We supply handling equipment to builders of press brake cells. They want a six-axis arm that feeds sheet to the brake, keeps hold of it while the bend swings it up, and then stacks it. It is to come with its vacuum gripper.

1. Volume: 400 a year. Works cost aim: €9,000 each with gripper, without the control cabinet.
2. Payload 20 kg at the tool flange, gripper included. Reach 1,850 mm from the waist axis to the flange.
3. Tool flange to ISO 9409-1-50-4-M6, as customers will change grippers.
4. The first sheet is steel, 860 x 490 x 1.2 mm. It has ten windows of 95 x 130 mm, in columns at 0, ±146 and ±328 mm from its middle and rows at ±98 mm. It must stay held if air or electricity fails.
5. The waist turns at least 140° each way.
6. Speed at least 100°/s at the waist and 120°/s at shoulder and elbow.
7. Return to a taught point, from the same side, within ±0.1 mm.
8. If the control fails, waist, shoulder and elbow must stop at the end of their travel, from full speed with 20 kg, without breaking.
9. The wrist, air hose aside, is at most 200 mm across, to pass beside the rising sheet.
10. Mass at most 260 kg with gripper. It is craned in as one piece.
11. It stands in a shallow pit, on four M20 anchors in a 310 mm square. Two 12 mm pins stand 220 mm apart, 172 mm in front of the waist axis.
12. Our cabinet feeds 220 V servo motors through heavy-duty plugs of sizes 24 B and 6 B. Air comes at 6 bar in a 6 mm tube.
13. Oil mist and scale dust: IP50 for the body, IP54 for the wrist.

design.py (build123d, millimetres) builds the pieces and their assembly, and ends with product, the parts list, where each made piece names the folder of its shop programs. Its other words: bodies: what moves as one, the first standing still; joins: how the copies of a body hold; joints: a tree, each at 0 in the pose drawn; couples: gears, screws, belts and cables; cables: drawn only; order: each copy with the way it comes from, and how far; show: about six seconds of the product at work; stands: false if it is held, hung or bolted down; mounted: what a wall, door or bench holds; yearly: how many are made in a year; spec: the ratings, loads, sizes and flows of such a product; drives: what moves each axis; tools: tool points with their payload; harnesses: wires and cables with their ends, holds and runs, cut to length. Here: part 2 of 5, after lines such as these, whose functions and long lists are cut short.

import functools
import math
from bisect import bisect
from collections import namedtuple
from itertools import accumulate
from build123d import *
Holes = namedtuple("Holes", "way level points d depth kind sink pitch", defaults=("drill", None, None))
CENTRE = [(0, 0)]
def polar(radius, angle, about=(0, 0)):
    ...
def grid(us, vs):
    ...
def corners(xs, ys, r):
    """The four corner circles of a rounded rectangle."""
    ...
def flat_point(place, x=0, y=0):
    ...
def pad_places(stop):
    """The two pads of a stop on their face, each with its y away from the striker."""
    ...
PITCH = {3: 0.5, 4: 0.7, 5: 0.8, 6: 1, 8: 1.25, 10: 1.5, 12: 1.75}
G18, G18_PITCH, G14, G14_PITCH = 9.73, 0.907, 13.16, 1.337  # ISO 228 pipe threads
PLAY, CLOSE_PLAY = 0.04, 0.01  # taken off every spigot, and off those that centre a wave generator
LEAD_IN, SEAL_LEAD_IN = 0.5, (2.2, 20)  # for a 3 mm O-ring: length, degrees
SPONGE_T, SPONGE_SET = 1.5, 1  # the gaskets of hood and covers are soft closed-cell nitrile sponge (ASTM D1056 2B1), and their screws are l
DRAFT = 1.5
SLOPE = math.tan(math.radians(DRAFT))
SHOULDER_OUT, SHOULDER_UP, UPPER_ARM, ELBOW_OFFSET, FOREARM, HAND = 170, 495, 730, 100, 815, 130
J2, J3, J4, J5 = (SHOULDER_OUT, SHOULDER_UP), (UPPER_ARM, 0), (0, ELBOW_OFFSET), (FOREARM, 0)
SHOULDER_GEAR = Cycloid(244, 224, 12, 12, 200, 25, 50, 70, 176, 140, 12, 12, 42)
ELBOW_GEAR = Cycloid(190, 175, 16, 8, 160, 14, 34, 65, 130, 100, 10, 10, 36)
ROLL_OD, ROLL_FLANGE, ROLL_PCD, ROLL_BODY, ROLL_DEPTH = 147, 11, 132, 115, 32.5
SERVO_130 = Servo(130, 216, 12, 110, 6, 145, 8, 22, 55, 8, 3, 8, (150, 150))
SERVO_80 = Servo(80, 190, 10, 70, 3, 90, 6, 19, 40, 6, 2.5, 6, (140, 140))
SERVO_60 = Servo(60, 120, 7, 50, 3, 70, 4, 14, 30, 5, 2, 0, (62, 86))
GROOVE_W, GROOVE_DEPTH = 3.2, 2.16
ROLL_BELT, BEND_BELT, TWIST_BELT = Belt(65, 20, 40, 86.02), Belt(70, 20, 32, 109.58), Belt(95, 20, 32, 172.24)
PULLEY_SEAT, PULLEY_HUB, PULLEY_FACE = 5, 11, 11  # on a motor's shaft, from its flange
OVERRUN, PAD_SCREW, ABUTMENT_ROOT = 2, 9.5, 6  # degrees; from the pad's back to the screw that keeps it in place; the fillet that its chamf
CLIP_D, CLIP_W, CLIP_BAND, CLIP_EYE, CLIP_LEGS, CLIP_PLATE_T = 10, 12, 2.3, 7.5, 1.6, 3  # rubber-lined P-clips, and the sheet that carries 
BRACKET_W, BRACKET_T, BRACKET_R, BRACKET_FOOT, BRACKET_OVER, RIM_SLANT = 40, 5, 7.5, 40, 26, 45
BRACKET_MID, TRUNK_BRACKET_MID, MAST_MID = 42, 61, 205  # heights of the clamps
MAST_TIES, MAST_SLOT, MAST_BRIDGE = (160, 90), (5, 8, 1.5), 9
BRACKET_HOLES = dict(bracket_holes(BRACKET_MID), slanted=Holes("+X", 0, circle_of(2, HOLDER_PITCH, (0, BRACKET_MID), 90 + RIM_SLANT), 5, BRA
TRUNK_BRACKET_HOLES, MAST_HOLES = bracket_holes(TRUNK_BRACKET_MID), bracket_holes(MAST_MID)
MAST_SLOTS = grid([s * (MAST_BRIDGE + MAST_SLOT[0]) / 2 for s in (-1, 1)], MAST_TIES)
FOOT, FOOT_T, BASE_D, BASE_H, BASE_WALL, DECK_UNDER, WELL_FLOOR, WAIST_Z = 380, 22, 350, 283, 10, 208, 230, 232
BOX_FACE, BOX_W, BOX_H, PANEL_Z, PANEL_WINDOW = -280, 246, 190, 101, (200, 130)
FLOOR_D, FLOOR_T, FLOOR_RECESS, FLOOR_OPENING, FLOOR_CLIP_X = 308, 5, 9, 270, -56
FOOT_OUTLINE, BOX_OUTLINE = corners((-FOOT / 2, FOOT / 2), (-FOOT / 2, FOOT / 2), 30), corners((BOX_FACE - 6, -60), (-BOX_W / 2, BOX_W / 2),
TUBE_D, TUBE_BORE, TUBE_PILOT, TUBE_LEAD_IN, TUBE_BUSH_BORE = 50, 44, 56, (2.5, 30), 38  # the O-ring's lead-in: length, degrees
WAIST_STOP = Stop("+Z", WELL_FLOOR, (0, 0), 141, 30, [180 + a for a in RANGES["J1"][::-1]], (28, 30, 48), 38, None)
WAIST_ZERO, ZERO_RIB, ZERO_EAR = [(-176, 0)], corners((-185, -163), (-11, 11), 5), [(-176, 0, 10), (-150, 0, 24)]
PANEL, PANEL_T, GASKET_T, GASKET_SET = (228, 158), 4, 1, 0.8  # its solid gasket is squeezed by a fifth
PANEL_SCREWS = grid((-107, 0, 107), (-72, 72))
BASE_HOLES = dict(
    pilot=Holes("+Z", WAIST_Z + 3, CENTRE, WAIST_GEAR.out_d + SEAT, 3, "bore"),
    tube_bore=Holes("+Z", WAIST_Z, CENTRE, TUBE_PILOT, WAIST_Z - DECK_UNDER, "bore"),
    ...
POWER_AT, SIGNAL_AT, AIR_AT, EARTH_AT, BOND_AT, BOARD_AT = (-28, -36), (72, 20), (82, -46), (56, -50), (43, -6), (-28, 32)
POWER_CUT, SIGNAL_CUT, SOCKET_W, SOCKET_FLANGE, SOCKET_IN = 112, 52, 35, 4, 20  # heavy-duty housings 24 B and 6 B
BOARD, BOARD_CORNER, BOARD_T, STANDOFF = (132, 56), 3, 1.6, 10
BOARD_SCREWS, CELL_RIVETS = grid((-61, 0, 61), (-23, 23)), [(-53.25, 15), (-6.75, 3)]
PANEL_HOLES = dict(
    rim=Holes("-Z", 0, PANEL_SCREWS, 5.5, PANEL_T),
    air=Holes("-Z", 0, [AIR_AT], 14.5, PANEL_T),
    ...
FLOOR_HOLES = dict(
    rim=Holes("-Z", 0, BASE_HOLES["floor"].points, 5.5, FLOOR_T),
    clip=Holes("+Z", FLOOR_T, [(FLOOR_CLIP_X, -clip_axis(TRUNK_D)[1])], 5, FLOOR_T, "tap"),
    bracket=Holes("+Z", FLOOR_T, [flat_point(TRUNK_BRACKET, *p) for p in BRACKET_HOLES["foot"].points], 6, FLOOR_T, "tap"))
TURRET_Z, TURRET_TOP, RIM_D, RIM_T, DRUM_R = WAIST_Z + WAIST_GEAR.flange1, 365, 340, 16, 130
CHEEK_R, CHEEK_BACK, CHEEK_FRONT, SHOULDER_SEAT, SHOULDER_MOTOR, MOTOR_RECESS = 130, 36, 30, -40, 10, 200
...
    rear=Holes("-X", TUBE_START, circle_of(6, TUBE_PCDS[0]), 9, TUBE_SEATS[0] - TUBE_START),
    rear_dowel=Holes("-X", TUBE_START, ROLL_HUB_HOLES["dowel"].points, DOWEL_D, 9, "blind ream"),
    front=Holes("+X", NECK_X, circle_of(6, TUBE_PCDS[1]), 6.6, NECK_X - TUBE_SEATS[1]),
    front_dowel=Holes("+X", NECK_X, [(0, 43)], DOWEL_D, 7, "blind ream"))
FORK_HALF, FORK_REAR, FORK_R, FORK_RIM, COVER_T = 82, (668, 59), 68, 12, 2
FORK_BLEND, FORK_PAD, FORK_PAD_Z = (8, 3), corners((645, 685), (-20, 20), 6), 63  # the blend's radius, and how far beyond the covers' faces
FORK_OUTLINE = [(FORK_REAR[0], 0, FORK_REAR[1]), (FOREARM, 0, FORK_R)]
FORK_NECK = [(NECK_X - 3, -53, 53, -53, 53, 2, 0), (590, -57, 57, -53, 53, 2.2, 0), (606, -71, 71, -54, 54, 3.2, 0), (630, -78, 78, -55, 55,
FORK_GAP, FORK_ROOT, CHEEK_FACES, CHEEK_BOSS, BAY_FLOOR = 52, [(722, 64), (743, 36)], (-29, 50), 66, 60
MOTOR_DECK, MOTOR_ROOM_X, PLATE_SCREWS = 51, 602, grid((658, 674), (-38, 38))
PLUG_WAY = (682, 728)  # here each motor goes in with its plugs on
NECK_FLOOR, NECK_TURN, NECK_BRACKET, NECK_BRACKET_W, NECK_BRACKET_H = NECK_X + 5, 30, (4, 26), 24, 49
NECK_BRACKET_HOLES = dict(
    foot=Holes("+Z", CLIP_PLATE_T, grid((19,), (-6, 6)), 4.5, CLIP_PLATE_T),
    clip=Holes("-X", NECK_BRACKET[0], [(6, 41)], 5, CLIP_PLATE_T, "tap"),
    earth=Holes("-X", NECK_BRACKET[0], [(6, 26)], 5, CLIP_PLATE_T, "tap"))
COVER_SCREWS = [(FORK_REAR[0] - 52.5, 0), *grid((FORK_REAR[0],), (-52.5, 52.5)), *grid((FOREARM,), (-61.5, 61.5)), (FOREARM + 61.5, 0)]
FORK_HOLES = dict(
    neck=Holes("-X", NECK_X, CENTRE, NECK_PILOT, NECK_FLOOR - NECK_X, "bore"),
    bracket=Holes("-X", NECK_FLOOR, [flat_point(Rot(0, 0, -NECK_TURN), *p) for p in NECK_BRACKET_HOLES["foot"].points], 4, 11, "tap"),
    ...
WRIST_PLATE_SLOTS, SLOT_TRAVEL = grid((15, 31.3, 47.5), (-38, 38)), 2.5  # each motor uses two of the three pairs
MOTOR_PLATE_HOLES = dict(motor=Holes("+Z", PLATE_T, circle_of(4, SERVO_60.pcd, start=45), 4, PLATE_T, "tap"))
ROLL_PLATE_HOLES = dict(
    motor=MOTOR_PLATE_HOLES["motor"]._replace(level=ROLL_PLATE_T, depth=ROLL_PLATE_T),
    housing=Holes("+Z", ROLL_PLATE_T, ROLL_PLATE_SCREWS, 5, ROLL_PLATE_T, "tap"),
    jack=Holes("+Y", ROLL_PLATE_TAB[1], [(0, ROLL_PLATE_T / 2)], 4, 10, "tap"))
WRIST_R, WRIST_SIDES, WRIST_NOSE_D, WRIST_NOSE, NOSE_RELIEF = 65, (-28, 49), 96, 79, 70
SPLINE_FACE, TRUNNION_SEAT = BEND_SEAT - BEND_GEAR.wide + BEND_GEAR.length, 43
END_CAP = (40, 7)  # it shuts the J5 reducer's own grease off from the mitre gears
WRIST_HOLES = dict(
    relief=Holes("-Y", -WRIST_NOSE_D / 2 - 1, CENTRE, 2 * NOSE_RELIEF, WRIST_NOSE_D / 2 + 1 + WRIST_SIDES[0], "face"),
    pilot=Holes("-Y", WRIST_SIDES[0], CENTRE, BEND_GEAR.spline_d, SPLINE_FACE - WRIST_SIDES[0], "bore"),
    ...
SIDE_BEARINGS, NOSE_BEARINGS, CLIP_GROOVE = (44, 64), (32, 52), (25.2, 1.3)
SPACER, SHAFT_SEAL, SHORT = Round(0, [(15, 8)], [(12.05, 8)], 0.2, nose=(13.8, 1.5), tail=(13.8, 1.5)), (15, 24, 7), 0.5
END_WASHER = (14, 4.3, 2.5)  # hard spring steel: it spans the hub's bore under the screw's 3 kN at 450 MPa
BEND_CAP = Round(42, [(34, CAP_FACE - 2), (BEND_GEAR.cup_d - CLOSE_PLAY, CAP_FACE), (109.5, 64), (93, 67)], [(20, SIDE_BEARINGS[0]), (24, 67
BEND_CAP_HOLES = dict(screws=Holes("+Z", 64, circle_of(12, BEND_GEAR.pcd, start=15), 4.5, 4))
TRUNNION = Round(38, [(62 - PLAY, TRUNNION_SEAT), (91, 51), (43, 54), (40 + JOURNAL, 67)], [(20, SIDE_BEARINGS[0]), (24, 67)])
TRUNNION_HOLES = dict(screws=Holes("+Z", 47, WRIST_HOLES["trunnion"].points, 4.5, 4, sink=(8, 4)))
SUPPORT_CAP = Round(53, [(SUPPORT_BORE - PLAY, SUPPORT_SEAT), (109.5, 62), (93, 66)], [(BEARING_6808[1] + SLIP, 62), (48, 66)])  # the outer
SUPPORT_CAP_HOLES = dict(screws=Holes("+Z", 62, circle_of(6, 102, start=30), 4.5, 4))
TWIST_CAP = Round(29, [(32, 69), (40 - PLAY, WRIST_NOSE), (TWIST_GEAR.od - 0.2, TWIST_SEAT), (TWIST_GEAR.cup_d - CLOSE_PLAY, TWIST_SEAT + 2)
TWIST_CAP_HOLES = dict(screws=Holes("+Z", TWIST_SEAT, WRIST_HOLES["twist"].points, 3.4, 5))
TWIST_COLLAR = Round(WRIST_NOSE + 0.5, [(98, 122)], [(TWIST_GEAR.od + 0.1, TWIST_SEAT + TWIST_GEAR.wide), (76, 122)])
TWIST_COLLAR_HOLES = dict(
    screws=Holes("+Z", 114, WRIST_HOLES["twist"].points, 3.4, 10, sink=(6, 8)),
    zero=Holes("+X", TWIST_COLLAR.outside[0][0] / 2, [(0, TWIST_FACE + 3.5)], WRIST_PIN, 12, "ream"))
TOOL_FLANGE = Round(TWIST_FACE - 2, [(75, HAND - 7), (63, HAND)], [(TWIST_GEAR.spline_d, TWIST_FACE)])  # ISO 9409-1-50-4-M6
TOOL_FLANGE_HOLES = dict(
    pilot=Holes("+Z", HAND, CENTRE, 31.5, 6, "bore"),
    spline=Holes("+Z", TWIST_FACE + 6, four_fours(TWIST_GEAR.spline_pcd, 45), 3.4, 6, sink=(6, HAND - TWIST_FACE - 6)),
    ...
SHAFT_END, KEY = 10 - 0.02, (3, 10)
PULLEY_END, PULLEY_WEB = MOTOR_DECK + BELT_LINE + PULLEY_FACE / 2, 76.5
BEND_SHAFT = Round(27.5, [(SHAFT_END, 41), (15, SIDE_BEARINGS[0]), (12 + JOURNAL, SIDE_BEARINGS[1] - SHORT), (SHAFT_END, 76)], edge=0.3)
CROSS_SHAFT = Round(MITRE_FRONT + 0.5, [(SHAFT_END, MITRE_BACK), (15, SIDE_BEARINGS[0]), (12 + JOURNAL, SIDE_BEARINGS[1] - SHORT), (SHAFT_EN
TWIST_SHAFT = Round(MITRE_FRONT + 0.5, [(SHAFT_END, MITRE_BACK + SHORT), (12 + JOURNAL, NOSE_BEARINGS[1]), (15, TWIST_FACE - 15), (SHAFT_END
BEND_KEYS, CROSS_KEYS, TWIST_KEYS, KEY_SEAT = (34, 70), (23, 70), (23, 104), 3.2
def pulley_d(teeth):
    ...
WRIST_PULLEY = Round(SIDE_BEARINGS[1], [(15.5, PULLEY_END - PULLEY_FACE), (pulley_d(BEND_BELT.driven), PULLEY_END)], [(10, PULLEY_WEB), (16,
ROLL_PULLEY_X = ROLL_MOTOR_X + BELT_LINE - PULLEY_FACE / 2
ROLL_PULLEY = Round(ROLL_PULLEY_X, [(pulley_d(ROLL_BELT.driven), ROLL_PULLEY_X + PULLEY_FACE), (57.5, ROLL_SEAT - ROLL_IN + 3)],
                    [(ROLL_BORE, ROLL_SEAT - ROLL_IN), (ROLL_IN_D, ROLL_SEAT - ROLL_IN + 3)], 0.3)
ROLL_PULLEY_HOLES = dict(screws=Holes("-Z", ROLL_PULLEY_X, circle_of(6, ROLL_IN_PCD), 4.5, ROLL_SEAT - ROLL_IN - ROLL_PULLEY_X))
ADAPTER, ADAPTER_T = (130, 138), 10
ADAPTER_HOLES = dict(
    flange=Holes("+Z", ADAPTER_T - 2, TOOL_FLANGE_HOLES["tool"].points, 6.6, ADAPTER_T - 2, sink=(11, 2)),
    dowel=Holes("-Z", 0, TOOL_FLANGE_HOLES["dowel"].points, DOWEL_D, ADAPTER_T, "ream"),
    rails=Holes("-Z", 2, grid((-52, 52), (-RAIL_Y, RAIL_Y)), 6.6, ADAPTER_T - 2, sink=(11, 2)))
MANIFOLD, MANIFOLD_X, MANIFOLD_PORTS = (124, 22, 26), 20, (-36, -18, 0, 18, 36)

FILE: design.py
MANIFOLD_HOLES = dict(
    gallery=Holes("+X", MANIFOLD[0] / 2, [(0, 9)], 8, MANIFOLD[0] / 2 + 42, "blind"),
    plug=Holes("+X", MANIFOLD[0] / 2, [(0, 9)], G18, 12, "port", None, G18_PITCH),
    ports=Holes("-Z", 0, grid(MANIFOLD_PORTS, (0,)), G18, 11, "blind tap", None, G18_PITCH),
    screws=Holes("-Y", -MANIFOLD[1] / 2, grid((-52, 48), (20,)), 6.6, MANIFOLD[1]))
SHEET, SHEET_T, SHEET_WINDOW, SHEET_WINDOWS = (860, 490), 1.2, (95, 130), grid((-328, -146, 0, 146, 328), (-98, 98))
EJECTOR_Z, VALVE_W, FITTING_H, CHECK_H, COIL_D = 292, 22, 19, 20, 8


# ---- Lofted bodies
def section(x, y0, y1, z0, z1, n, mid, slope, side):
    """The outline across X at x: y0 to y1 wide at height mid, z0 to z1 high. n: 2 an ellipse, 3 full, 6 nearly square; (above, below) if they differ. Both halves lean in from mid by slope, the draft."""
    y, half, edges = (y0 + y1) / 2, (y1 - y0) / 2, []
    for high, power in zip((z1 - mid, z0 - mid), n if isinstance(n, tuple) else (n, n)):
        if abs(high) < 1e-6:
            edges.append(Edge.make_line((x, y1, mid), (x, y0, mid)))
            continue
        lean = min(slope * abs(high), 0.6 * half)
        turns = [k * math.pi / 400 for k in range(401)]
        rise = [abs(math.sin(t)) ** (2 / power) if 0 < k < 400 else 0 for k, t in enumerate(turns)]
        fine = [Vector(x, y + (half - lean * r) * math.copysign(abs(math.cos(t)) ** (2 / power), math.cos(t)), mid + high * r) for t, r in zip(turns, rise)]
        run = [0, *accumulate((b - a).length for a, b in zip(fine, fine[1:]))]
        spots = [(bisect(run, s := run[-1] * k / 12) - 1, s) for k in range(1, 12)]
        points = [fine[0], *(fine[i] + (fine[i + 1] - fine[i]) * ((s - run[i]) / (run[i + 1] - run[i])) for i, s in spots), fine[-1]]
        ways = [Vector(0, -lean, way * high).normalized() * (run[-1] / 12) for way in (1, -1)]
        edges.append(Edge.make_spline(points, ways, parameters=list(range(13)), scale=False))
    return Wire([edges[side < 0], Edge.make_line((x, y0, mid), (x, y1, mid))] if side else edges)


def rounded(s, depth, how):
    """Rows that close the end s over depth: a "dome", a barrel about "y" or "z" (which narrows at its tip, for draft), or "flat" with an edge of that radius."""
    x, y0, y1, z0, z1, n, mid = s
    y, out = (y0 + y1) / 2, []
    for f in (0.12, 0.2, 0.3, 0.4, 0.5, 0.6, 0.7, 0.8, 0.87, 0.93, 0.97, 0.99, 1):
        fy, fz = {"dome": (f, f), "y": (1, f), "z": (f, 1 - (1 - f) ** 4 * 1.3), "flat": (1, 1)}[how]
        edge = abs(depth) * (1 - f) * (how == "flat")
        out.append((x + depth * (1 - math.sqrt(1 - f * f)), y + (y0 - y) * fy + edge, y + (y1 - y) * fy - edge, mid + (z0 - mid) * fz + edge, mid + (z1 - mid) * fz - edge, n, mid))
    return out


def even(rows):
    """Rows at even steps, on curves that pass through the given ones and never overshoot them: a loft through uneven sections bulges."""
    flat = [(*r[:5], *(r[5] if isinstance(r[5], tuple) else (r[5], r[5])), r[6]) for r in rows]
    steps = [math.hypot(b[0] - a[0], max(abs(v - u) for u, v in zip(a[1:5], b[1:5]))) for a, b in zip(flat, flat[1:])]
    rates = [[(v - u) / h for u, v in zip(a, b)] for a, b, h in zip(flat, flat[1:], steps)]
    slopes = [rates[0], *([2 * p * q / (p + q) if p * q > 0 else 0 for p, q in zip(a, b)] for a, b in zip(rates, rates[1:])), rates[-1]]
    out, count = [], min(max(round(sum(steps) / 15), 20), 40)
    for i in range(count):
        s, k = i * sum(steps) / (count - 1), 0
        while k < len(steps) - 1 and s > steps[k]:
            s, k = s - steps[k], k + 1
        t, h = s / steps[k], steps[k]
        r = [(1 + 2 * t) * (1 - t) ** 2 * a + t * (1 - t) ** 2 * h * p + t * t * (3 - 2 * t) * b + t * t * (t - 1) * h * q for a, b, p, q in zip(flat[k], flat[k + 1], slopes[k], slopes[k + 1])]
        out.append((*r[:5], (r[5], r[6]), r[7]))
    return out


def laid(rows, wall, start, end, past):
    rows = [(*r[:5], r[5] if len(r) > 5 else 2.5, r[6] if len(r) > 6 else (r[3] + r[4]) / 2) for r in rows]
    if wall:
        slope = lambda k, i: (rows[min(k + 1, len(rows) - 1)][i] - rows[max(k - 1, 0)][i]) / (rows[min(k + 1, len(rows) - 1)][0] - rows[max(k - 1, 0)][0])
        rows = [(r[0], *(r[i] + wall * math.hypot(1, slope(k, i)) * (1 if i % 2 else -1) for i in range(1, 5)), *r[5:]) for k, r in enumerate(rows)]
    for way, how in ((1, start), (-1, end)):
        first, rest = (rows[0], rows[1:]) if way > 0 else (rows[-1], rows[-2::-1])
        first = (first[0] + way * (wall if how else -past * bool(wall)), *first[1:])
        rows = ((rounded(first, way * max(how[0] - wall, 1), how[1]) if how else [first]) + rest)[::way]
    return even(rows)


def body(rows, wall=0.0, start=None, end=None, side=0, past=1.0, draft=1.5, at=Plane.XY):
    """A smooth solid along X through rows (x, y0, y1, z0, z1, n, mid); n and mid may be left off; mid = z0 (a flat bottom) is for solid bodies with square or dome ends only.
    start, end: (depth, "dome", "y", "z" or "flat") closes that end inside the first or last x, round or with an edge radius, and the next row lies further in than depth; None cuts it square and leaves it open.
    With wall: the room inside, which runs past an open end. side: 1 or -1 gives only what lies above or below mid; a room then reaches 1 past it, so that a half shell is the one less the other. at: where X, Y and Z lie."""
    rows = [(*r[:6], r[6] - side * bool(wall)) for r in laid(rows, wall, start, end, past)]
    near = [(rows[max(k - 1, 0)], rows[min(k + 1, len(rows) - 1)]) for k in range(len(rows))]
    steep = [min(math.hypot(1, max(abs(b[1] - a[1]), abs(b[2] - a[2])) / (b[0] - a[0])), 4) for a, b in near]
    return Solid.make_loft([at * section(*r, math.tan(math.radians(draft)) * s, side) for r, s in zip(rows, steep)])


# ---- Features
WAYS = {"+X": (1, 0, 0), "-X": (-1, 0, 0), "+Y": (0, 1, 0), "-Y": (0, -1, 0), "+Z": (0, 0, 1), "-Z": (0, 0, -1)}
UP = (Align.CENTER, Align.CENTER, Align.MIN)
CUT = Mode.SUBTRACT
PORT_THREAD = 8


def spot(way, level, point=(0, 0)):
    """A place on a face, with its z looking out of the face."""
    where = list(point[:2])
    where.insert("XYZ".index(way[1]), level)
    return Plane(where, x_dir=(0, 1, 0) if way[1] == "X" else (1, 0, 0), z_dir=WAYS[way]).location


def side(y):
    """The plane at y, with sketch coordinates x and z."""
    return Plane.XZ.offset(-y)


def rod(axis, point, d, start, end, draft=0):
    """A cylinder along an axis, or a cone that narrows from start to end by its draft."""
    plane, length = Plane(spot(("+" if end > start else "-") + axis, start, point)), abs(end - start)
    if draft:
        return Solid.make_cone(d / 2, d / 2 - length * math.tan(math.radians(draft)), length, plane)
    return Solid.make_cylinder(d / 2, length, plane)


def block(xs, ys, zs):
    return Solid.make_box(*(abs(b - a) for a, b in (xs, ys, zs)), Plane((min(xs), min(ys), min(zs))))


def spun(profile, place=Location()):
    """A solid of revolution through (diameter, z) points."""
    return place * Solid.revolve(Face(Wire.make_polygon([(d / 2, 0, z) for d, z in profile])), 360, Axis.Z)


def tube(outer, inner, start, end, edge=0):
    outside = [(outer - 2 * edge, start), (outer, start + edge), (outer, end - edge), (outer - 2 * edge, end)] if edge else [(outer, start), (outer, end)]
    return spun([(inner, start), *outside, (inner, end)])


def wrap(circles, grow=0):
    """The face inside a band that is drawn anticlockwise round circles (x, y, radius)."""
    circles = [(x, y, r + grow) for x, y, r in circles]
    normals = [math.degrees(math.atan2(b[1] - a[1], b[0] - a[0]) - math.acos((a[2] - b[2]) / math.dist(a[:2], b[:2]))) for a, b in zip(circles, circles[1:] + circles[:1])]
    edges = []
    for k, c in enumerate(circles):
        come, go, after = normals[k - 1], normals[k], circles[(k + 1) % len(circles)]
        edges.append(Edge.make_three_point_arc(*(polar(c[2], a, c) for a in (come, come + (go - come) % 360 / 2, go))))
        edges.append(Edge.make_line(polar(c[2], go, c), polar(after[2], go, after)))
    return Face(Wire(edges))


def slab(circles, levels, plane=side):
    """A solid through the same outline at several (level, growth): drafted, stepped or bevelled."""
    return Solid.make_loft([plane(level) * wrap(circles, grow).outer_wire() for level, grow in levels], ruled=True)


def drafted(circles, back, front, edge=0, grow=0):
    """An outline in x and z, drawn from the parting at y = 0 to both sides, with rounded edges."""
    with BuildPart() as shape:
        for way, depth in ((-1, back), (1, front)):
            face = side(0) * wrap(circles, grow)
            extrude(face if face.normal_at().Y * way > 0 else -face, depth, taper=DRAFT)
        if edge:
            ends = shape.edges().group_by(Axis.Y)
            fillet(ends[0] + ends[-1], edge)
    return shape.part


def contour(shape, inside=False):
    """The (diameter, z) points of one side of a turned shape, with its edges broken."""
    steps, way = (shape.inside, -1) if inside else (shape.outside, 1)
    points, z, top = [], shape.start, shape.outside[-1][1]
    for k, (d, end) in enumerate(steps):
        first = k == 0 or way * (d - steps[k - 1][0]) > 0
        last = end == top or k + 1 < len(steps) and way * (d - steps[k + 1][0]) > 0
        points += [(d - 2 * way * shape.edge, z), (d, z + shape.edge)] if first else [(d, z)]
        points += [(d, end - shape.edge), (d - 2 * way * shape.edge, end)] if last else [(d, end)]
        z = end
    if shape.nose and not inside:
        points[-2:] = [(steps[-1][0], top - shape.nose[1]), (shape.nose[0], top)]
    if shape.tail and not inside:
        points[:2] = [(shape.tail[0], shape.start), (steps[0][0], shape.start + shape.tail[1])]
    return points + ([(0, z), (0, top)] if z < top else [])


def pitch_of(holes):
    return holes.pitch or PITCH[holes.d]


def drill(*groups, frames=(Location(),)):
    """Cuts groups of holes out of the piece that is being built."""
    for h in groups:
        if h.kind == "blind tap":
            core, end = h.d - pitch_of(h), h.depth + 2 * pitch_of(h)
            profile = [(h.d, 0), (h.d, -h.depth), (core, -h.depth), (core, -end), (0, -end - 0.18 * core)]
        elif h.kind == "port":
            core = h.d - pitch_of(h)
            profile = [(h.d, 0), (h.d, -PORT_THREAD), (core, -PORT_THREAD), (core, -h.depth), (0, -h.depth - 0.18 * core)]
        elif h.kind == "blind ream":
            profile = [(h.d, 0), (h.d, -h.depth), (h.d - 0.2, -h.depth), (h.d - 0.2, -h.depth - 1), (0, -h.depth - 1 - 0.18 * h.d)]
        elif "bore" in h.kind:
            long, angle = SEAL_LEAD_IN if h.kind == "seal bore" else (LEAD_IN, 45)
            profile = [(h.d + 2 * long * math.tan(math.radians(angle)), 0), (h.d, -long), (h.d, -h.depth), (0, -h.depth)]
        else:
            profile = [(h.d, 0), (h.d, -h.depth), (0, -h.depth - 0.18 * h.d * (h.kind == "blind"))]
        mouth = [(0, h.sink[1]), h.sink, (h.sink[0], 0)] if h.sink else [(0, 0)]
        add([spun(mouth + profile, frame * spot(h.way, h.level, p)) for frame in frames for p in h.points], mode=CUT)


def turned(shape, holes=None, groove=None):
    """A turned piece with its holes, and a circlip groove that starts at z = groove."""
    with BuildPart() as piece:
        with BuildSketch(Plane.XZ):
            Polygon(*[(d / 2, z) for d, z in contour(shape) + contour(shape, True)[::-1]], align=None)
        revolve(axis=Axis.Z)
        if groove:
            add(rod("Z", (0, 0), CLIP_GROOVE[0], groove, groove + CLIP_GROOVE[1]), mode=CUT)
        drill(*(holes or {}).values())
    return piece.part


def hexagon(across, start, end):
    return Solid.extrude(Face(Wire.make_polygon([(*polar(across / math.sqrt(3), 60 * k), start) for k in range(6)])), (0, 0, end - start))


def keyway(width, reach, start, end):
    return block((0, reach), (-width / 2, width / 2), (start, end))


def flank(module, teeth, radius, backlash=BACKLASH):
    """Half the angle of an involute tooth at a radius, in degrees."""
    pitch_r, pressure = module * teeth / 2, math.radians(20)
    roll = math.acos(min(pitch_r * math.cos(pressure) / radius, 1))
    return math.degrees((math.pi * module / 2 - backlash) / (2 * pitch_r) + math.tan(pressure) - pressure - math.tan(roll) + roll)


def spur_outline(teeth):
    """An involute wheel with a tooth on +x."""
    pitch_r, step = SPUR_MODULE * teeth / 2, 360 / teeth
    root, tip = pitch_r - 1.25 * SPUR_MODULE, pitch_r + SPUR_MODULE + 0.2
    edges = []
    for k in range(teeth):
        rise, fall = ([polar(r, k * step + s * flank(SPUR_MODULE, teeth, r)) for r in (root, pitch_r, tip)] for s in (-1, 1))
        edges += [Edge.make_three_point_arc(*rise), Edge.make_line(rise[2], fall[2]), Edge.make_three_point_arc(*fall[::-1]),
                  Edge.make_line(fall[0], polar(root, (k + 1) * step - flank(SPUR_MODULE, teeth, root)))]
    return Face(Wire(edges))


def belt_grooves(teeth, z):
    with BuildSketch(Plane.XY.offset(z)) as grooves:
        with PolarLocations(pulley_d(teeth) / 2 - GROOVE_DEPTH + GROOVE_W, teeth):
            SlotOverall(2 * GROOVE_W, GROOVE_W)
    return grooves.sketch


# ---- Castings: each has a skin, a room that its core leaves, and machined seats
def across(x):
    return Plane.YZ.offset(x)


def level(z):
    return Plane.XY.offset(z)


def abutments(stop, room):
    """A ramped lug with a blended root behind each pad of J2 or J3, and the ear that both stand on; they sweep inward with the rim."""
    (wide, long, high), corner, sweep, shapes = stop.pad, 6, 0.4, []
    half, front, heel = wide / 2 - corner, long / 2 + corner, long / 2 + stop.back[0]
    inner, outer = (back - 2 * corner for back in stop.back)
    foot = [(half, front), (half - sweep / 2 * outer, front + outer), (-half - sweep * inner, front + inner), (-half, front)]
    ear = [*((x, corner - long / 2, corner + 2) for x in (-half - 18, half)), *((x, y, corner + ABUTMENT_ROOT + 2) for x, y in foot[:3])]
    for place, s in zip(pad_places(stop), (1, -1)):
        frame = spot(stop.way, stop.level) * place
        with BuildPart() as lug:
            add(drafted([(*flat_point(place, s * x, y), r) for x, y, r in ear[::s]], -stop.level, 6))
            add(frame * slab([(s * x, y, corner) for x, y in foot[::s]], [(z, -z * SLOPE) for z in (-ABUTMENT_ROOT, high)], level))
            fillet(lug.edges(Select.NEW), ABUTMENT_ROOT)
            with BuildSketch(frame * Plane.YZ.location):
                Polygon((heel, 2 * ABUTMENT_ROOT), (heel, high), (heel - 0.45 * stop.back[0], high), align=None)
            extrude(amount=stop.r, both=True, mode=CUT)
            add(drafted(room, stop.r, stop.r), mode=Mode.INTERSECT)
        shapes.append(lug.part)
    return shapes


@functools.cache
def base_skin():
    top_d = BASE_D - 2 * SLOPE * (BASE_H - FOOT_T)
    with BuildPart() as skin:
        add(slab(FOOT_OUTLINE, [(0, 0), (FOOT_T - 2, -1), (FOOT_T, -3)], level))
        add(slab(BOX_OUTLINE, [(0, 0), (BOX_H - 4, -3.5), (BOX_H, -7)], level))
        add(spun([(0, FOOT_T), (BASE_D + 12, FOOT_T), (BASE_D, FOOT_T + 6), (top_d, BASE_H), (top_d - 16, BASE_H), (top_d - 20, WELL_FLOOR + 3),
                  (top_d - 26, WELL_FLOOR), (204, WELL_FLOOR), (200, WAIST_Z + 3), (0, WAIST_Z + 3)]))
        wedge = [(*flat_point(place, x, WAIST_STOP.pad[1] / 2 + 3), 3) for place, xs in zip(pad_places(WAIST_STOP), ((-11, 20), (-20, 11))) for x in xs]
        add(slab(wedge, [(WELL_FLOOR, 0), (BASE_H, (WELL_FLOOR - BASE_H) * SLOPE)], level))  # the abutment of both waist pads, tied to floor and wall
        add(slab(ZERO_RIB, [(BOX_H - 1, (BASE_H - BOX_H) * SLOPE), (BASE_H, 0)], level))  # it holds the setting pin's hole
        for angle in (45, 135, 225, 315):  # ribs
            add(Rot(0, 0, angle) * Solid.make_loft([level(z) * wrap([(150, 0, r), (x, 0, r)]).outer_wire() for z, x, r in ((FOOT_T - 1, 189, 8), (190, 163, 4))]))
    return skin.part


@functools.cache
def base_room():
    inside = BASE_D - 2 * BASE_WALL
    with BuildPart() as room:
        add(spun([(0, -1), (FLOOR_OPENING, -1), (FLOOR_OPENING, FOOT_T), (inside - 10, FOOT_T), (inside, FOOT_T + 5), (inside - 9, DECK_UNDER - 10),
                  (inside - 29, DECK_UNDER), (TUBE_D, DECK_UNDER), (TUBE_D, WAIST_Z + 4), (0, WAIST_Z + 4)]))
        add(slab(corners((-BOX_W / 2 + 13, BOX_W / 2 - 13), (FOOT_T + 1, BOX_H - 10), 6), [(BOX_FACE + 12, 0), (-100, 0)], across))
        add(slab(corners((-PANEL_WINDOW[0] / 2, PANEL_WINDOW[0] / 2), (PANEL_Z - PANEL_WINDOW[1] / 2, PANEL_Z + PANEL_WINDOW[1] / 2), 8), [(BOX_FACE - 10, 0), (BOX_FACE + 14, 0)], across))
    return room.part


def make_base():
    with BuildPart() as base:
        add(base_skin())
        add(base_room(), mode=CUT)
        split(bisect_by=across(BOX_FACE), keep=Keep.TOP)
        drill(*BASE_HOLES.values())
        long, angle = TUBE_LEAD_IN
        add(rod("Z", (0, 0), TUBE_PILOT, BASE_HOLES["tube"].level + long, BASE_HOLES["tube"].level, -angle), mode=CUT)
    return base.part


def eye_pad(stock=0):
    foot, high, taper = EYE_PAD
    return rod("Z", CHEEK_EYE, foot, CHEEK_EYE_Z - high, CHEEK_EYE_Z + stock, taper)


@functools.cache
def turret_skin():
    back_ear, front_ear = CHEEK_EARS
    with BuildPart() as skin:
        add(slab(DRUM, [(TURRET_Z, 0), (TURRET_TOP - 4, 0), (TURRET_TOP + 5, -6)], level))
        add(rod("Z", DOG, DOG_BOSS, TURRET_Z, TURRET_TOP + 5))
        with BuildSketch(Plane.YZ):  # the top falls away from the parting
            Polygon((0, TURRET_TOP + 4), (200, TURRET_TOP + 0.2), (200, TURRET_TOP + 9), (-200, TURRET_TOP + 9), (-200, TURRET_TOP + 0.2), align=None)
        extrude(amount=200, both=True, mode=CUT)
        add(spun([(0, TURRET_Z), (RIM_D, TURRET_Z), (RIM_D, TURRET_Z + RIM_T - 3), (RIM_D - 6, TURRET_Z + RIM_T), (2 * DRUM_R + 24, TURRET_Z + RIM_T + 4),
                  (2 * DRUM_R - 10, TURRET_Z + RIM_T + 20), (0, TURRET_Z + RIM_T + 20)]))
        add(drafted([(72, 345, 20), (132, 322, 28), front_ear, (*J2, CHEEK_R), back_ear], CHEEK_BACK, CHEEK_FRONT, 8, -0.5))
        add(drafted([(J2[0], J2[1] + 115, CHEEK_LUG[0] + 6), (J2[0], J2[1] + CHEEK_LUG[1], CHEEK_LUG[0] - 4)], *CHEEK_LUG_Y, 4))
        add(abutments(SHOULDER_STOP, SHOULDER_STOP_ROOM))
        add(slab(ZERO_EAR, [(TURRET_Z, 0), (TURRET_Z + RIM_T - 4, 0), (TURRET_Z + RIM_T - 1, -7)], level))
        add(eye_pad())
        add(rod("Y", J2, SHOULDER_GEAR.od + 6, -20, SHOULDER_SEAT, DRAFT))
        with BuildSketch(side(20)):  # buttress under the shoulder motor
            add(wrap([(80, 345, 22), (128, 330, 22), (105, 378, 22)]))
        with BuildSketch(side(95)):
            add(wrap([(68, 338, 6), (80, 332, 6), (74, 346, 6)]))
        loft()
    return skin.part


@functools.cache
def turret_rooms():
    """The gear room over the waist reducer, and the room of the shoulder reducer."""
    with BuildPart() as waist:
        add(spun([(0, TURRET_Z - 1), (202, TURRET_Z - 1), (202, GEAR_ROOM_TOP - 3), (196, GEAR_ROOM_TOP), (100, GEAR_ROOM_TOP), (94, WHEEL_BEARING_Z),
                  (66, WHEEL_BEARING_Z), (66, WHEEL_BEARING_Z + 17), (TUBE_D, WHEEL_BEARING_Z + 17), (TUBE_D, TURRET_TOP + 6), (0, TURRET_TOP + 6)]))
        add(spun([(0, 296), (42, 296), (42, 311), (58, 312), (58, GEAR_ROOM_TOP + 4), (102, GEAR_ROOM_TOP + 12), (102, TURRET_TOP + 6), (0, TURRET_TOP + 6)], Pos(*WAIST_MOTOR)))
        add(slab(CHEEK_POCKET, [(-5, -4), (-1, 0), (15, 0), (19, -4)]))
    floor = SHOULDER_MOTOR - SHOULDER_MOTOR_WALL
    shoulder = spun([(0, SHOULDER_SEAT - 1), (194, SHOULDER_SEAT - 1), (194, floor - 3), (188, floor), (102, floor), (102, SHOULDER_MOTOR + 3), (MOTOR_RECESS - 8, SHOULDER_MOTOR + 3),
                     (MOTOR_RECESS, SHOULDER_MOTOR + 7), (MOTOR_RECESS + 4, CHEEK_FRONT + 1), (0, CHEEK_FRONT + 1)], spot("+Y", 0, J2))
    return waist.part, shoulder


def make_turret():
    with BuildPart() as turret:
        add(turret_skin())
        add(turret_rooms(), mode=CUT)
        drill(*TURRET_HOLES.values())
    return turret.part

def striker(stop, x, tip, way, rib, corner):
    r, flare = stop.striker / 2, (stop.striker + stop.pad[1]) / 2 / stop.r
    aside = (r - flare * LUG_HEEL - corner) / math.sqrt(1 - flare ** 2)
    heel = [(x - way * LUG_HEEL, way * s * aside, corner) for s in (1, -1)]
    return Solid.make_loft([side(y) * wrap([*heel, (x + way * reach, 0, r + flare * reach)], grow).outer_wire() for y, reach, grow in ((LUG_ROOT, rib, 0.5), (tip, LUG_TIP, -0.5))])


@functools.cache
def arm_skin():
    with BuildPart() as skin:
        add(body(ARM_SKIN, **ARM_ENDS))
        add(rod("Y", (0, 0), ARM_BOSSES[0], -125, SHOULDER_Y + 3))
        add(rod("Y", J3, ARM_BOSSES[1], -128, ELBOW_Y + 3))
        for lug in ARM_LUGS:
            add(striker(*lug))
            fillet(skin.edges(Select.NEW), LUG_FILLET)
    return skin.part


@functools.cache
def arm_room():
    with BuildPart() as room:
        add(body(ARM_ROOM))
        add(spun([(0, 0), (2 * ARM_RECESS_R - 8, 0), (2 * ARM_RECESS_R, 4), (2 * ARM_RECESS_R, 80), (0, 80)], spot("-Y", ARM_RECESS_Y)))
        add(slab(HEAD_RECESS, [(HEAD_RECESS_Y, -4), (HEAD_RECESS_Y - 4, 0), (-194, 0)]))
        add(rod("Y", ARM_EARTH, 15, -90, ARM_PAD_Y - 2), mode=CUT)
        for x in ARM_HOLDERS:  # hand holes under the nameplate, and pads for the conduit holders
            add(rod("Y", (x, 0), 54, -90, ARM_PAD_Y - 2), mode=CUT)
            with BuildSketch(side(-160)):
                with Locations((x, 0)):
                    SlotOverall(*ARM_WINDOW)
            extrude(amount=46)
    return room.part


def make_upper_arm():
    with BuildPart() as arm:
        add(arm_skin())
        add(arm_room(), mode=CUT)
        with BuildSketch(Plane.XY.shift_origin((NAMEPLATE_X, ARM_FACE, 0))):  # seat of the nameplate
            with BuildLine():
                bow = ThreePointArc((-SEAT_HALF, SEAT_DROP), (0, 0), (SEAT_HALF, SEAT_DROP))
                Polyline(bow @ 1, (SEAT_HALF + 30, SEAT_DROP), (SEAT_HALF + 30, -10), (-SEAT_HALF - 30, -10), (-SEAT_HALF - 30, SEAT_DROP), bow @ 0)
            make_face()
        extrude(amount=100, both=True, mode=CUT)
        drill(NAMEPLATE_TAPS, frames=NAMEPLATE_ENDS)
        split(bisect_by=across(ARM_SKIN[0][0] + 1), keep=Keep.TOP)  # the gate is milled off
        drill(*ARM_HOLES.values())
    return arm.part


def elbow_body(inset, edge):
    """The barrel round J3 and the box round J4."""
    half = ELBOW_HALF - inset
    with BuildPart() as shape:
        add(drafted([(0, 0, ELBOW_BARREL), (ELBOW_CHIN[0] - 8, *ELBOW_CHIN[1:]), (100, 120, 40)], half, half, edge, -inset))
        add(drafted(corners((ELBOW_REAR, ELBOW_FRONT), (45, ELBOW_TOP), ELBOW_CORNER), half, half, edge, -inset))
    return shape.part


@functools.cache
def elbow_skin():
    with BuildPart() as skin:
        add(elbow_body(0, ELBOW_EDGE))
        add(rod("Y", (0, 0), 2 * ELBOW_BARREL - 4, -40, -ELBOW_HALF, DRAFT))
        add(abutments(ELBOW_STOP, ELBOW_STOP_ROOM))
        add(drafted([(0, -90, 22), (0, -ELBOW_ZERO_R, 11)], ELBOW_HALF, 6))
        add(slab(HOOD_RIM, [(0, SLOPE * HOOD_Y), (HOOD_Y, 0)]))
        add(spun([(0, 150), (120, 150), (NOSE_D, 192), (NOSE_D, NOSE_X), (0, NOSE_X)], spot("+X", 0, J4)))
        add(rod("Y", PORT, PORT_D + 8, -60, PORT_Y, 10))
        add(slab(REAR_PAD, [(REAR_FACE, -1), (ELBOW_REAR + 30, -1)], across))
        add([rod("Z", centre, d, ELBOW_TOP - 4, ELBOW_TOP + 2, 20) for centre, d in ((VALVE_PAD, VALVE_PAD_D), (JACK, JACK_PAD_D))])
    return skin.part


@functools.cache
def elbow_room():
    with BuildPart() as room:
        add(elbow_body(ELBOW_WALL, ELBOW_EDGE - ELBOW_WALL))
        add(slab(HOOD_RIM, [(20, -15), (HOOD_Y + 1, -13)]))
        add(rod("Y", (0, 0), 2 * ELBOW_BARREL - 10, -ELBOW_HALF, ELBOW_MOTOR + 3), mode=CUT)  # barrel and wall of the elbow drive
        add(rod("Y", flat_point(pad_places(ELBOW_STOP)[0], -16, 24), 80, -ELBOW_HALF, 26 - ELBOW_HALF), mode=CUT)  # backs the front stop
        add([rod("Y", p, 13, ELBOW_MOTOR, LINK_Y) for p in ELBOW_HOLES["link_plate"].points], mode=CUT)
        add(rod("Y", (0, 0), ELBOW_GEAR.body - 6, -ELBOW_HALF - 1, ELBOW_MOTOR - ELBOW_MOTOR_WALL))
        add(rod("Y", (0, 0), SERVO_80.pilot - 8, -40, 0))
        add(rod("Y", PORT, 38, -50, PORT_Y - 1))
        add(rod("X", J4, ROLL_BODY - 8, 180, NOSE_X + 1))
        for s in (-1, 1):  # ledges of the roll motor's plate
            add(block((LEDGE_X + LEDGE_BACK, ELBOW_FRONT), (32 * s, ELBOW_HALF * s), (ROLL_MOTOR_Z - 15, ELBOW_TOP)), mode=CUT)
        add([rod("X", p, LEDGE_PAD_D, LEDGE_X + LEDGE_BACK, LEDGE_X - LEDGE_STOCK) for p in LEDGE_PADS], mode=CUT)
        add(slab(corners((-REAR_WINDOW[0] / 2, REAR_WINDOW[0] / 2), (REAR_Z - REAR_WINDOW[1] / 2, REAR_Z + REAR_WINDOW[1] / 2), 8), [(REAR_FACE - 1, 0), (30, 0)], across))
        for point in ELBOW_HOLES["cover"].points:
            add(rod("X", (math.copysign(59, point[0]), point[1]), 15, REAR_FACE, 6), mode=CUT)
    return room.part


def make_elbow_housing():
    with BuildPart() as elbow:
        add(elbow_skin())
        add(elbow_room(), mode=CUT)
        drill(*ELBOW_HOLES.values())
    return elbow.part


@functools.cache
def forearm_skin():
    curve = [(x, d / 2) for d, x in TUBE_SKIN]
    with BuildPart() as skin:
        with BuildSketch(Plane.XY.rotated((90, 0, 0))):
            with BuildLine():
                Spline(*curve)
                Polyline(curve[-1], (NECK_X, curve[-1][1]), (NECK_X, 0), (TUBE_START, 0), (TUBE_START, curve[0][1]), curve[0])
            make_face()
        revolve(axis=Axis.X)
    return skin.part


def forearm_room(past=5):
    first, last = TUBE_START - past, NECK_X + past
    return spun([(0, first), (TUBE_ROOM[0][0], first), *TUBE_ROOM, (TUBE_ROOM[-1][0], last), (0, last)], spot("+X", 0))


def make_forearm():
    with BuildPart() as forearm:
        add(forearm_skin())
        add(spun([(0, 0), (NECK_PILOT - PLAY, 0), (NECK_PILOT - PLAY, 4 - LEAD_IN), (NECK_PILOT - PLAY - 2 * LEAD_IN, 4), (0, 4)], spot("+X", NECK_X)))
        add(forearm_room(), mode=CUT)
        for seat, way, (width, floor, corner) in zip(TUBE_SEATS, (1, -1), TUBE_POCKETS):  # pockets for the screw heads
            for k in range(6):
                with BuildSketch(Plane.XY.rotated((60 * k + 30, 0, 0)).offset(floor)):
                    with Locations((seat + 20 * way, 0)):
                        RectangleRounded(40, width, corner)
                extrude(amount=25, mode=CUT)
        drill(*TUBE_HOLES.values())
    return forearm.part


@functools.cache
def fork_skin():
    with BuildPart() as skin:
        extrude(side(0) * wrap(FORK_OUTLINE), FORK_HALF + FORK_BLEND[1], both=True)
        ends = skin.edges().group_by(Axis.Y)
        fillet(ends[0] + ends[-1], FORK_BLEND[0])
        add(block((0, 2 * FOREARM), (-FORK_HALF, FORK_HALF), (-2 * FORK_R, 2 * FORK_R)), mode=Mode.INTERSECT)
        add(body(FORK_NECK, draft=0.5))
        add(slab(FORK_PAD, [(FORK_PAD_Z - 12, 3), (FORK_PAD_Z, 0)], level))
    return skin.part


def fork_gap(stock=0):
    """The room between the cheeks, less their bosses."""
    (x0, z0), (x1, z1) = FORK_ROOT
    with BuildPart() as gap:
        with BuildSketch(side(0)):
            Polygon((x0, 85), (x0, z0), (x1, z1), (x1, -z1), (x0, -z0), (x0, -85), (FOREARM + 90, -85), (FOREARM + 90, 85), align=None)
        extrude(amount=FORK_GAP, both=True)
        add(rod("Y", J5, 2 * CHEEK_BOSS, -FORK_GAP, CHEEK_FACES[0] + stock), mode=CUT)
        add(rod("Y", J5, 2 * CHEEK_BOSS, FORK_GAP, CHEEK_FACES[1] - stock), mode=CUT)
    return gap.part


@functools.cache
def fork_room():
    front = FORK_ROOT[1][0] - 5
    with BuildPart() as room:
        with BuildSketch(side(0)):  # the motors lie across, one behind the other
            Polygon((MOTOR_ROOM_X, 38), (MOTOR_ROOM_X, -38), (630, -47), (675, -53), (722, -53), (front, -32), (front, 32), (722, 53), (675, 53), (630, 47), align=None)
        extrude(amount=38, both=True)
        add(spun([(0, NECK_X - 4), (66, NECK_X - 4), (66, NECK_X + 6), (74, MOTOR_ROOM_X + 1), (0, MOTOR_ROOM_X + 1)], spot("+X", 0)))
        add(slab(corners((609, front - 0.5), (-31.5, 31.5), 5), [(-BAY_FLOOR, 0), (BAY_FLOOR, 0)]))
        for s in (-1, 1):  # belt bays
            add(slab(FORK_OUTLINE, [(s * BAY_FLOOR, -FORK_RIM), (s * (FORK_HALF + 1), -FORK_RIM)]))
            add(slab(FORK_OUTLINE, [(s * (MOTOR_DECK - 2), -FORK_RIM), (s * BAY_FLOOR, -FORK_RIM)]).split(across(720), Keep.BOTTOM))
            for point in PLATE_SCREWS:
                add(rod("Y", point, 12, s * 40, s * (MOTOR_DECK + 2)), mode=CUT)
            add(block(PLUG_WAY, (30 * s, (BAY_FLOOR + 1) * s), (-20 * s, -43 * s)))
        pad = slab(corners((12, 42), (-12, 12), 4), [(-FORK_HOLES["bracket"].depth, 0), (3, 0)], level)
        add(spot("-X", NECK_FLOOR) * Rot(0, 0, NECK_TURN) * pad, mode=CUT)  # seat of the neck bracket
    return room.part


def make_wrist_housing():
    with BuildPart() as fork:
        add(fork_skin())
        split(bisect_by=across(NECK_X), keep=Keep.TOP)
        add([fork_gap(), fork_room()], mode=CUT)
        drill(*FORK_HOLES.values())
    return fork.part


def wrist_skin():
    with BuildPart() as skin:
        add(rod("Y", (0, 0), 2 * WRIST_R, *WRIST_SIDES))
        add(rod("X", (0, 0), WRIST_NOSE_D, 40, WRIST_NOSE))
    return skin.part


def wrist_room(past=1):
    right, left = WRIST_SIDES[0] - past, WRIST_SIDES[1] + past
    with BuildPart() as room:
        add(spun([(0, right), (END_CAP[0] - 6, right), (END_CAP[0] - 6, SPLINE_FACE + 7), (104, SPLINE_FACE + 7), (112, SPLINE_FACE + 11), (112, 29), (104, 33), (56, 33), (56, left), (0, left)], spot("+Y", 0)))
        add(rod("X", (0, 0), 35, 40, WRIST_NOSE + past))
    return room.part


def make_wrist_body():
    with BuildPart() as wrist:
        add(wrist_skin())
        add(wrist_room(), mode=CUT)
        drill(*WRIST_HOLES.values())
    return wrist.part


# ---- Covers and plates
def hood_dome(inset):
    """The hood's outer or inner form, standing on z = 0; its y is the elbow's -z."""
    aim, squeeze = -math.degrees(math.atan2(HOOD_LOBE[1], HOOD_LOBE[0])), 1 - inset / HOOD_ROWS[-1][0]
    with BuildPart() as dome:
        loft([level(z * squeeze) * wrap([(0, 0, r), (*polar(reach, aim), lobe)], -inset) for z, r, reach, lobe in HOOD_ROWS])
    return dome.part


def hood_outside():
    with BuildPart() as hood:
        extrude(wrap([(x, -y, r) for x, y, r in HOOD_RIM]), HOOD_WALL)
        add(hood_dome(0))
        drill(Holes("+Z", HOOD_WALL, [(x, -y) for x, y in HOOD_SCREWS], 4.8, HOOD_WALL))
    return hood.part


def make_elbow_hood():
    with BuildPart() as hood:
        add(hood_outside())
        add(hood_dome(HOOD_WALL), mode=CUT)
    return hood.part


def plate(size, corner, thickness, holes=(), windows=()):
    """A rounded rectangular plate with holes, and windows (centre, size, corner)."""
    with BuildPart() as piece:
        with BuildSketch():
            RectangleRounded(*size, corner)
            for centre, opening, radius in windows:
                with Locations(centre):
                    RectangleRounded(*opening, radius, mode=CUT)
        extrude(amount=thickness)
        drill(*holes)
    return piece.part


def make_elbow_cover():
    return plate(REAR_COVER, 14, REAR_COVER_T, REAR_COVER_HOLES.values())


def make_hood_gasket():
    with BuildPart() as gasket:
        extrude(wrap(HOOD_RIM), SPONGE_T)
        extrude(wrap(HOOD_RIM, -13), SPONGE_T, mode=CUT)
        drill(Holes("+Z", SPONGE_T, HOOD_SCREWS, 4.5, SPONGE_T))
    return gasket.part


def make_elbow_gasket():
    return plate(REAR_COVER, 14, SPONGE_T, [Holes("+Z", SPONGE_T, REAR_SCREWS, 4.5, SPONGE_T)], [((0, 0), REAR_WINDOW, 8)])


def make_nameplate():
    with BuildPart() as nameplate:
        with BuildSketch(side(ARM_FACE)):
            with Locations((NAMEPLATE_X, 0)):
                RectangleRounded(2 * BOW_R * math.sin(NAMEPLATE[0] / 2 / BOW_R), NAMEPLATE[1], NAMEPLATE_CORNER)
        extrude(amount=30, both=True)
        add(BOW * tube(2 * (BOW_R + NAMEPLATE_T), 2 * BOW_R, -NAMEPLATE[1], NAMEPLATE[1]), mode=Mode.INTERSECT)
        drill(Holes("-Y", -BOW_R - NAMEPLATE_T, NAMEPLATE_TAPS.points, 5.5, 2 * NAMEPLATE_T), frames=NAMEPLATE_ENDS)
    return nameplate.part


def make_connector_plate():
    return plate(PANEL, 10, PANEL_T, PANEL_HOLES.values(), [(POWER_AT, (POWER_CUT, SOCKET_W), 2), (SIGNAL_AT, (SOCKET_W, SIGNAL_CUT), 2)])


def make_connector_gasket():
    return plate(PANEL, 10, GASKET_T, [Holes("+Z", GASKET_T, PANEL_SCREWS, 5.5, GASKET_T)], [((0, 0), PANEL_WINDOW, 8)])


def make_encoder_board():
    return plate(BOARD, BOARD_CORNER, BOARD_T, [Holes("+Z", BOARD_T, BOARD_SCREWS, 3.2, BOARD_T), Holes("+Z", BOARD_T, CELL_RIVETS, 2.65, BOARD_T)])


def make_floor_plate():
    with BuildPart() as floor:
        Cylinder(FLOOR_D / 2, FLOOR_T, align=UP)
        drill(*FLOOR_HOLES.values())
    return floor.part


def make_wrist_cover():
    with BuildPart() as cover:
        extrude(wrap(FORK_OUTLINE, -3), COVER_T)
        drill(Holes("+Z", COVER_T, COVER_SCREWS, 3.6, COVER_T))
    return cover.part


def make_wrist_gasket():
    with BuildPart() as gasket:
        extrude(wrap(FORK_OUTLINE, -3), SPONGE_T)
        extrude(wrap(FORK_OUTLINE, -FORK_RIM), SPONGE_T, mode=CUT)
        drill(Holes("+Z", SPONGE_T, COVER_SCREWS, 3.4, SPONGE_T))
    return gasket.part


def make_roll_motor_plate():
    with BuildPart() as piece:
        with BuildSketch():
            RectangleRounded(*ROLL_PLATE, 5)
            RectangleRounded(*ROLL_PLATE_TAB, 3, align=(Align.CENTER, Align.MIN))
            Circle(SERVO_60.pilot / 2 + 0.15, mode=CUT)
        extrude(amount=ROLL_PLATE_T)
        drill(*ROLL_PLATE_HOLES.values())
    return piece.part


def link_outline():
    with BuildSketch() as outline:
        add(wrap(LINK_PLATE))
        with Locations(*[(LINK_TIE_X, z + aside) for z in LINK_ZS for aside in (-6, 6)]):  # slots for two cable ties
            RectangleRounded(7, 4, 1, mode=CUT)
    return outline.sketch


def make_link_plate():
    (x, top), t = LINK_TAB, CLIP_PLATE_T
    with BuildPart() as piece:
        extrude(link_outline(), t)
        with BuildSketch(across(x)) as tab:
            Polygon((LINK_TOP, 0), (top - t, 0), (top - t, -LINK_TAB_L), (top, -LINK_TAB_L), (top, t), (LINK_TOP, t), align=None)
            fillet(tab.vertices().sort_by_distance((top - t, 0))[0], t)
            fillet(tab.vertices().sort_by_distance((top, t))[0], 2 * t)
        extrude(amount=LINK_TAB_W / 2, both=True)
        with BuildSketch(side(top)):
            with Locations(*grid((x - LINK_TAB_W / 2, x + LINK_TAB_W / 2), (-LINK_NOTCH_AT,))):
                RectangleRounded(*LINK_NOTCH)
        extrude(amount=t, mode=CUT)
        drill(*LINK_PLATE_HOLES.values())
    return piece.part


def make_wrist_motor_plate():
    (near, _), (far, ear) = WRIST_PLATE_SLOTS[0], WRIST_PLATE_SLOTS[-1]
    with BuildPart() as piece:
        with BuildSketch():
            RectangleRounded(SERVO_60.frame, SERVO_60.frame, 6)
            with Locations(((near + far) / 2, 0)):
                RectangleRounded(far - near + 13, 2 * ear + 11, 5.5)
            Circle(SERVO_60.pilot / 2 + 0.15, mode=CUT)
            with Locations(*WRIST_PLATE_SLOTS):
                SlotCenterToCenter(SLOT_TRAVEL, 4.5, mode=CUT)
        extrude(amount=PLATE_T)
        drill(*MOTOR_PLATE_HOLES.values())
    return piece.part


def make_neck_bracket():
    (heel, toe), t = NECK_BRACKET, CLIP_PLATE_T
    with BuildPart() as bracket:
        with BuildSketch(Plane.XZ) as angle:
            Polygon((heel, 0), (toe, 0), (toe, t), (heel + t, t), (heel + t, NECK_BRACKET_H), (heel, NECK_BRACKET_H), align=None)
            fillet(angle.vertices().sort_by_distance((heel + t, t))[0], t)
            fillet(angle.vertices().sort_by_distance((heel, 0))[0], 2 * t)
        extrude(amount=NECK_BRACKET_W / 2, both=True)
        drill(*NECK_BRACKET_HOLES.values())
    return bracket.part


def angle_bracket(mid, holes):
    high = mid + BRACKET_OVER
    with BuildPart() as bracket:
        with BuildSketch(Plane.XZ) as angle:
            Polygon((0, 0), (0, high), (-BRACKET_T, high), (-BRACKET_T, BRACKET_T), (-BRACKET_FOOT, BRACKET_T), (-BRACKET_FOOT, 0), align=None)
            fillet(angle.vertices().sort_by_distance((-BRACKET_T, BRACKET_T))[0], BRACKET_R)
            fillet(angle.vertices().sort_by_distance((0, 0))[0], BRACKET_R + BRACKET_T)
        extrude(amount=BRACKET_W / 2, both=True)
        drill(*holes.values())
    return bracket.part


def make_bracket():
    return angle_bracket(BRACKET_MID, BRACKET_HOLES)


def make_trunk_bracket():
    return angle_bracket(TRUNK_BRACKET_MID, TRUNK_BRACKET_HOLES)


def make_trunk_mast():
    with BuildPart() as mast:
        add(angle_bracket(MAST_MID, MAST_HOLES))
        with BuildSketch(Plane.YZ):  # slots for two cable ties
            with Locations(*MAST_SLOTS):
                RectangleRounded(*MAST_SLOT)
        extrude(amount=-BRACKET_T, mode=CUT)
    return mast.part


# ---- Turned pieces
def make_waist_wheel():
    with BuildPart() as wheel:
        add(turned(WHEEL, WHEEL_HOLES))
        extrude(spur_outline(WHEEL_TEETH), WHEEL_W, mode=Mode.INTERSECT)
    return wheel.part


def make_waist_pinion():
    with BuildPart() as pinion:
        add(turned(PINION))
        extrude(spur_outline(PINION_TEETH), 60, mode=Mode.INTERSECT)
        add(keyway(SERVO_130.key_w, SERVO_130.shaft / 2 + SERVO_130.key_h + 0.3, 0, 60), mode=CUT)
    return pinion.part


def make_cable_tube():
    with BuildPart() as piece:
        add(turned(CABLE_TUBE, CABLE_TUBE_HOLES))
        add(tube(TUBE_PILOT, *TUBE_GROOVE), mode=CUT)
    return piece.part


def make_pinion_washer():
    return turned(PINION_WASHER)


def make_stop_dog():
    return turned(STOP_DOG, STOP_DOG_HOLES)


def make_roll_collar():
    return turned(ROLL_COLLAR, ROLL_COLLAR_HOLES)


def make_roll_hub():
    return turned(ROLL_HUB, ROLL_HUB_HOLES)


def make_cable_sleeve():
    return turned(SLEEVE, SLEEVE_HOLES)

def make_roll_pulley():
    with BuildPart() as pulley:
        add(turned(ROLL_PULLEY, ROLL_PULLEY_HOLES))
        extrude(belt_grooves(ROLL_BELT.driven, ROLL_PULLEY_X), PULLEY_FACE, mode=CUT)
    return pulley.part


def make_wrist_pulley():
    with BuildPart() as pulley:
        add(turned(WRIST_PULLEY))
        extrude(belt_grooves(BEND_BELT.driven, PULLEY_END - PULLEY_FACE), PULLEY_FACE, mode=CUT)
        add(keyway(KEY[0], KEY_SEAT + KEY[0] + 0.2, WRIST_PULLEY.start, PULLEY_END), mode=CUT)
    return pulley.part


def make_bend_cap():
    return turned(BEND_CAP, BEND_CAP_HOLES, SIDE_BEARINGS[1])


def make_trunnion():
    return turned(TRUNNION, TRUNNION_HOLES, SIDE_BEARINGS[1])


def make_support_cap():
    return turned(SUPPORT_CAP, SUPPORT_CAP_HOLES)


def make_twist_cap():
    return turned(TWIST_CAP, TWIST_CAP_HOLES, NOSE_BEARINGS[0] - CLIP_GROOVE[1])


def make_twist_collar():
    return turned(TWIST_COLLAR, TWIST_COLLAR_HOLES)


def make_tool_flange():
    return turned(TOOL_FLANGE, TOOL_FLANGE_HOLES)


def make_bearing_spacer():
    return turned(SPACER)


def make_end_washer():
    return ring(*END_WASHER)


def end_holes(shape):
    return dict(start=Holes("-Z", shape.start, CENTRE, 4, 9, "blind tap"), end=Holes("+Z", shape.outside[-1][1], CENTRE, 4, 9, "blind tap"))


def keyed_shaft(shape, keys):
    with BuildPart() as shaft:
        add(turned(shape, end_holes(shape)))
        with BuildSketch(across(KEY_SEAT)):
            with Locations(*grid((0,), keys)):
                SlotOverall(KEY[1], KEY[0], rotation=90)
        extrude(amount=KEY[0], mode=CUT)
    return shaft.part


def make_bend_shaft():
    return keyed_shaft(BEND_SHAFT, BEND_KEYS)


def make_cross_shaft():
    return keyed_shaft(CROSS_SHAFT, CROSS_KEYS)


def make_twist_shaft():
    return keyed_shaft(TWIST_SHAFT, TWIST_KEYS)


# ---- Gripper
def make_adapter_plate():
    pilot = TOOL_FLANGE_HOLES["pilot"].d - PLAY
    with BuildPart() as adapter:
        add(plate(ADAPTER, 6, ADAPTER_T, ADAPTER_HOLES.values()))
        add(spun([(0, 0), (pilot, 0), (pilot, LEAD_IN - 4), (pilot - 2 * LEAD_IN, -4), (0, -4)]))
    return adapter.part
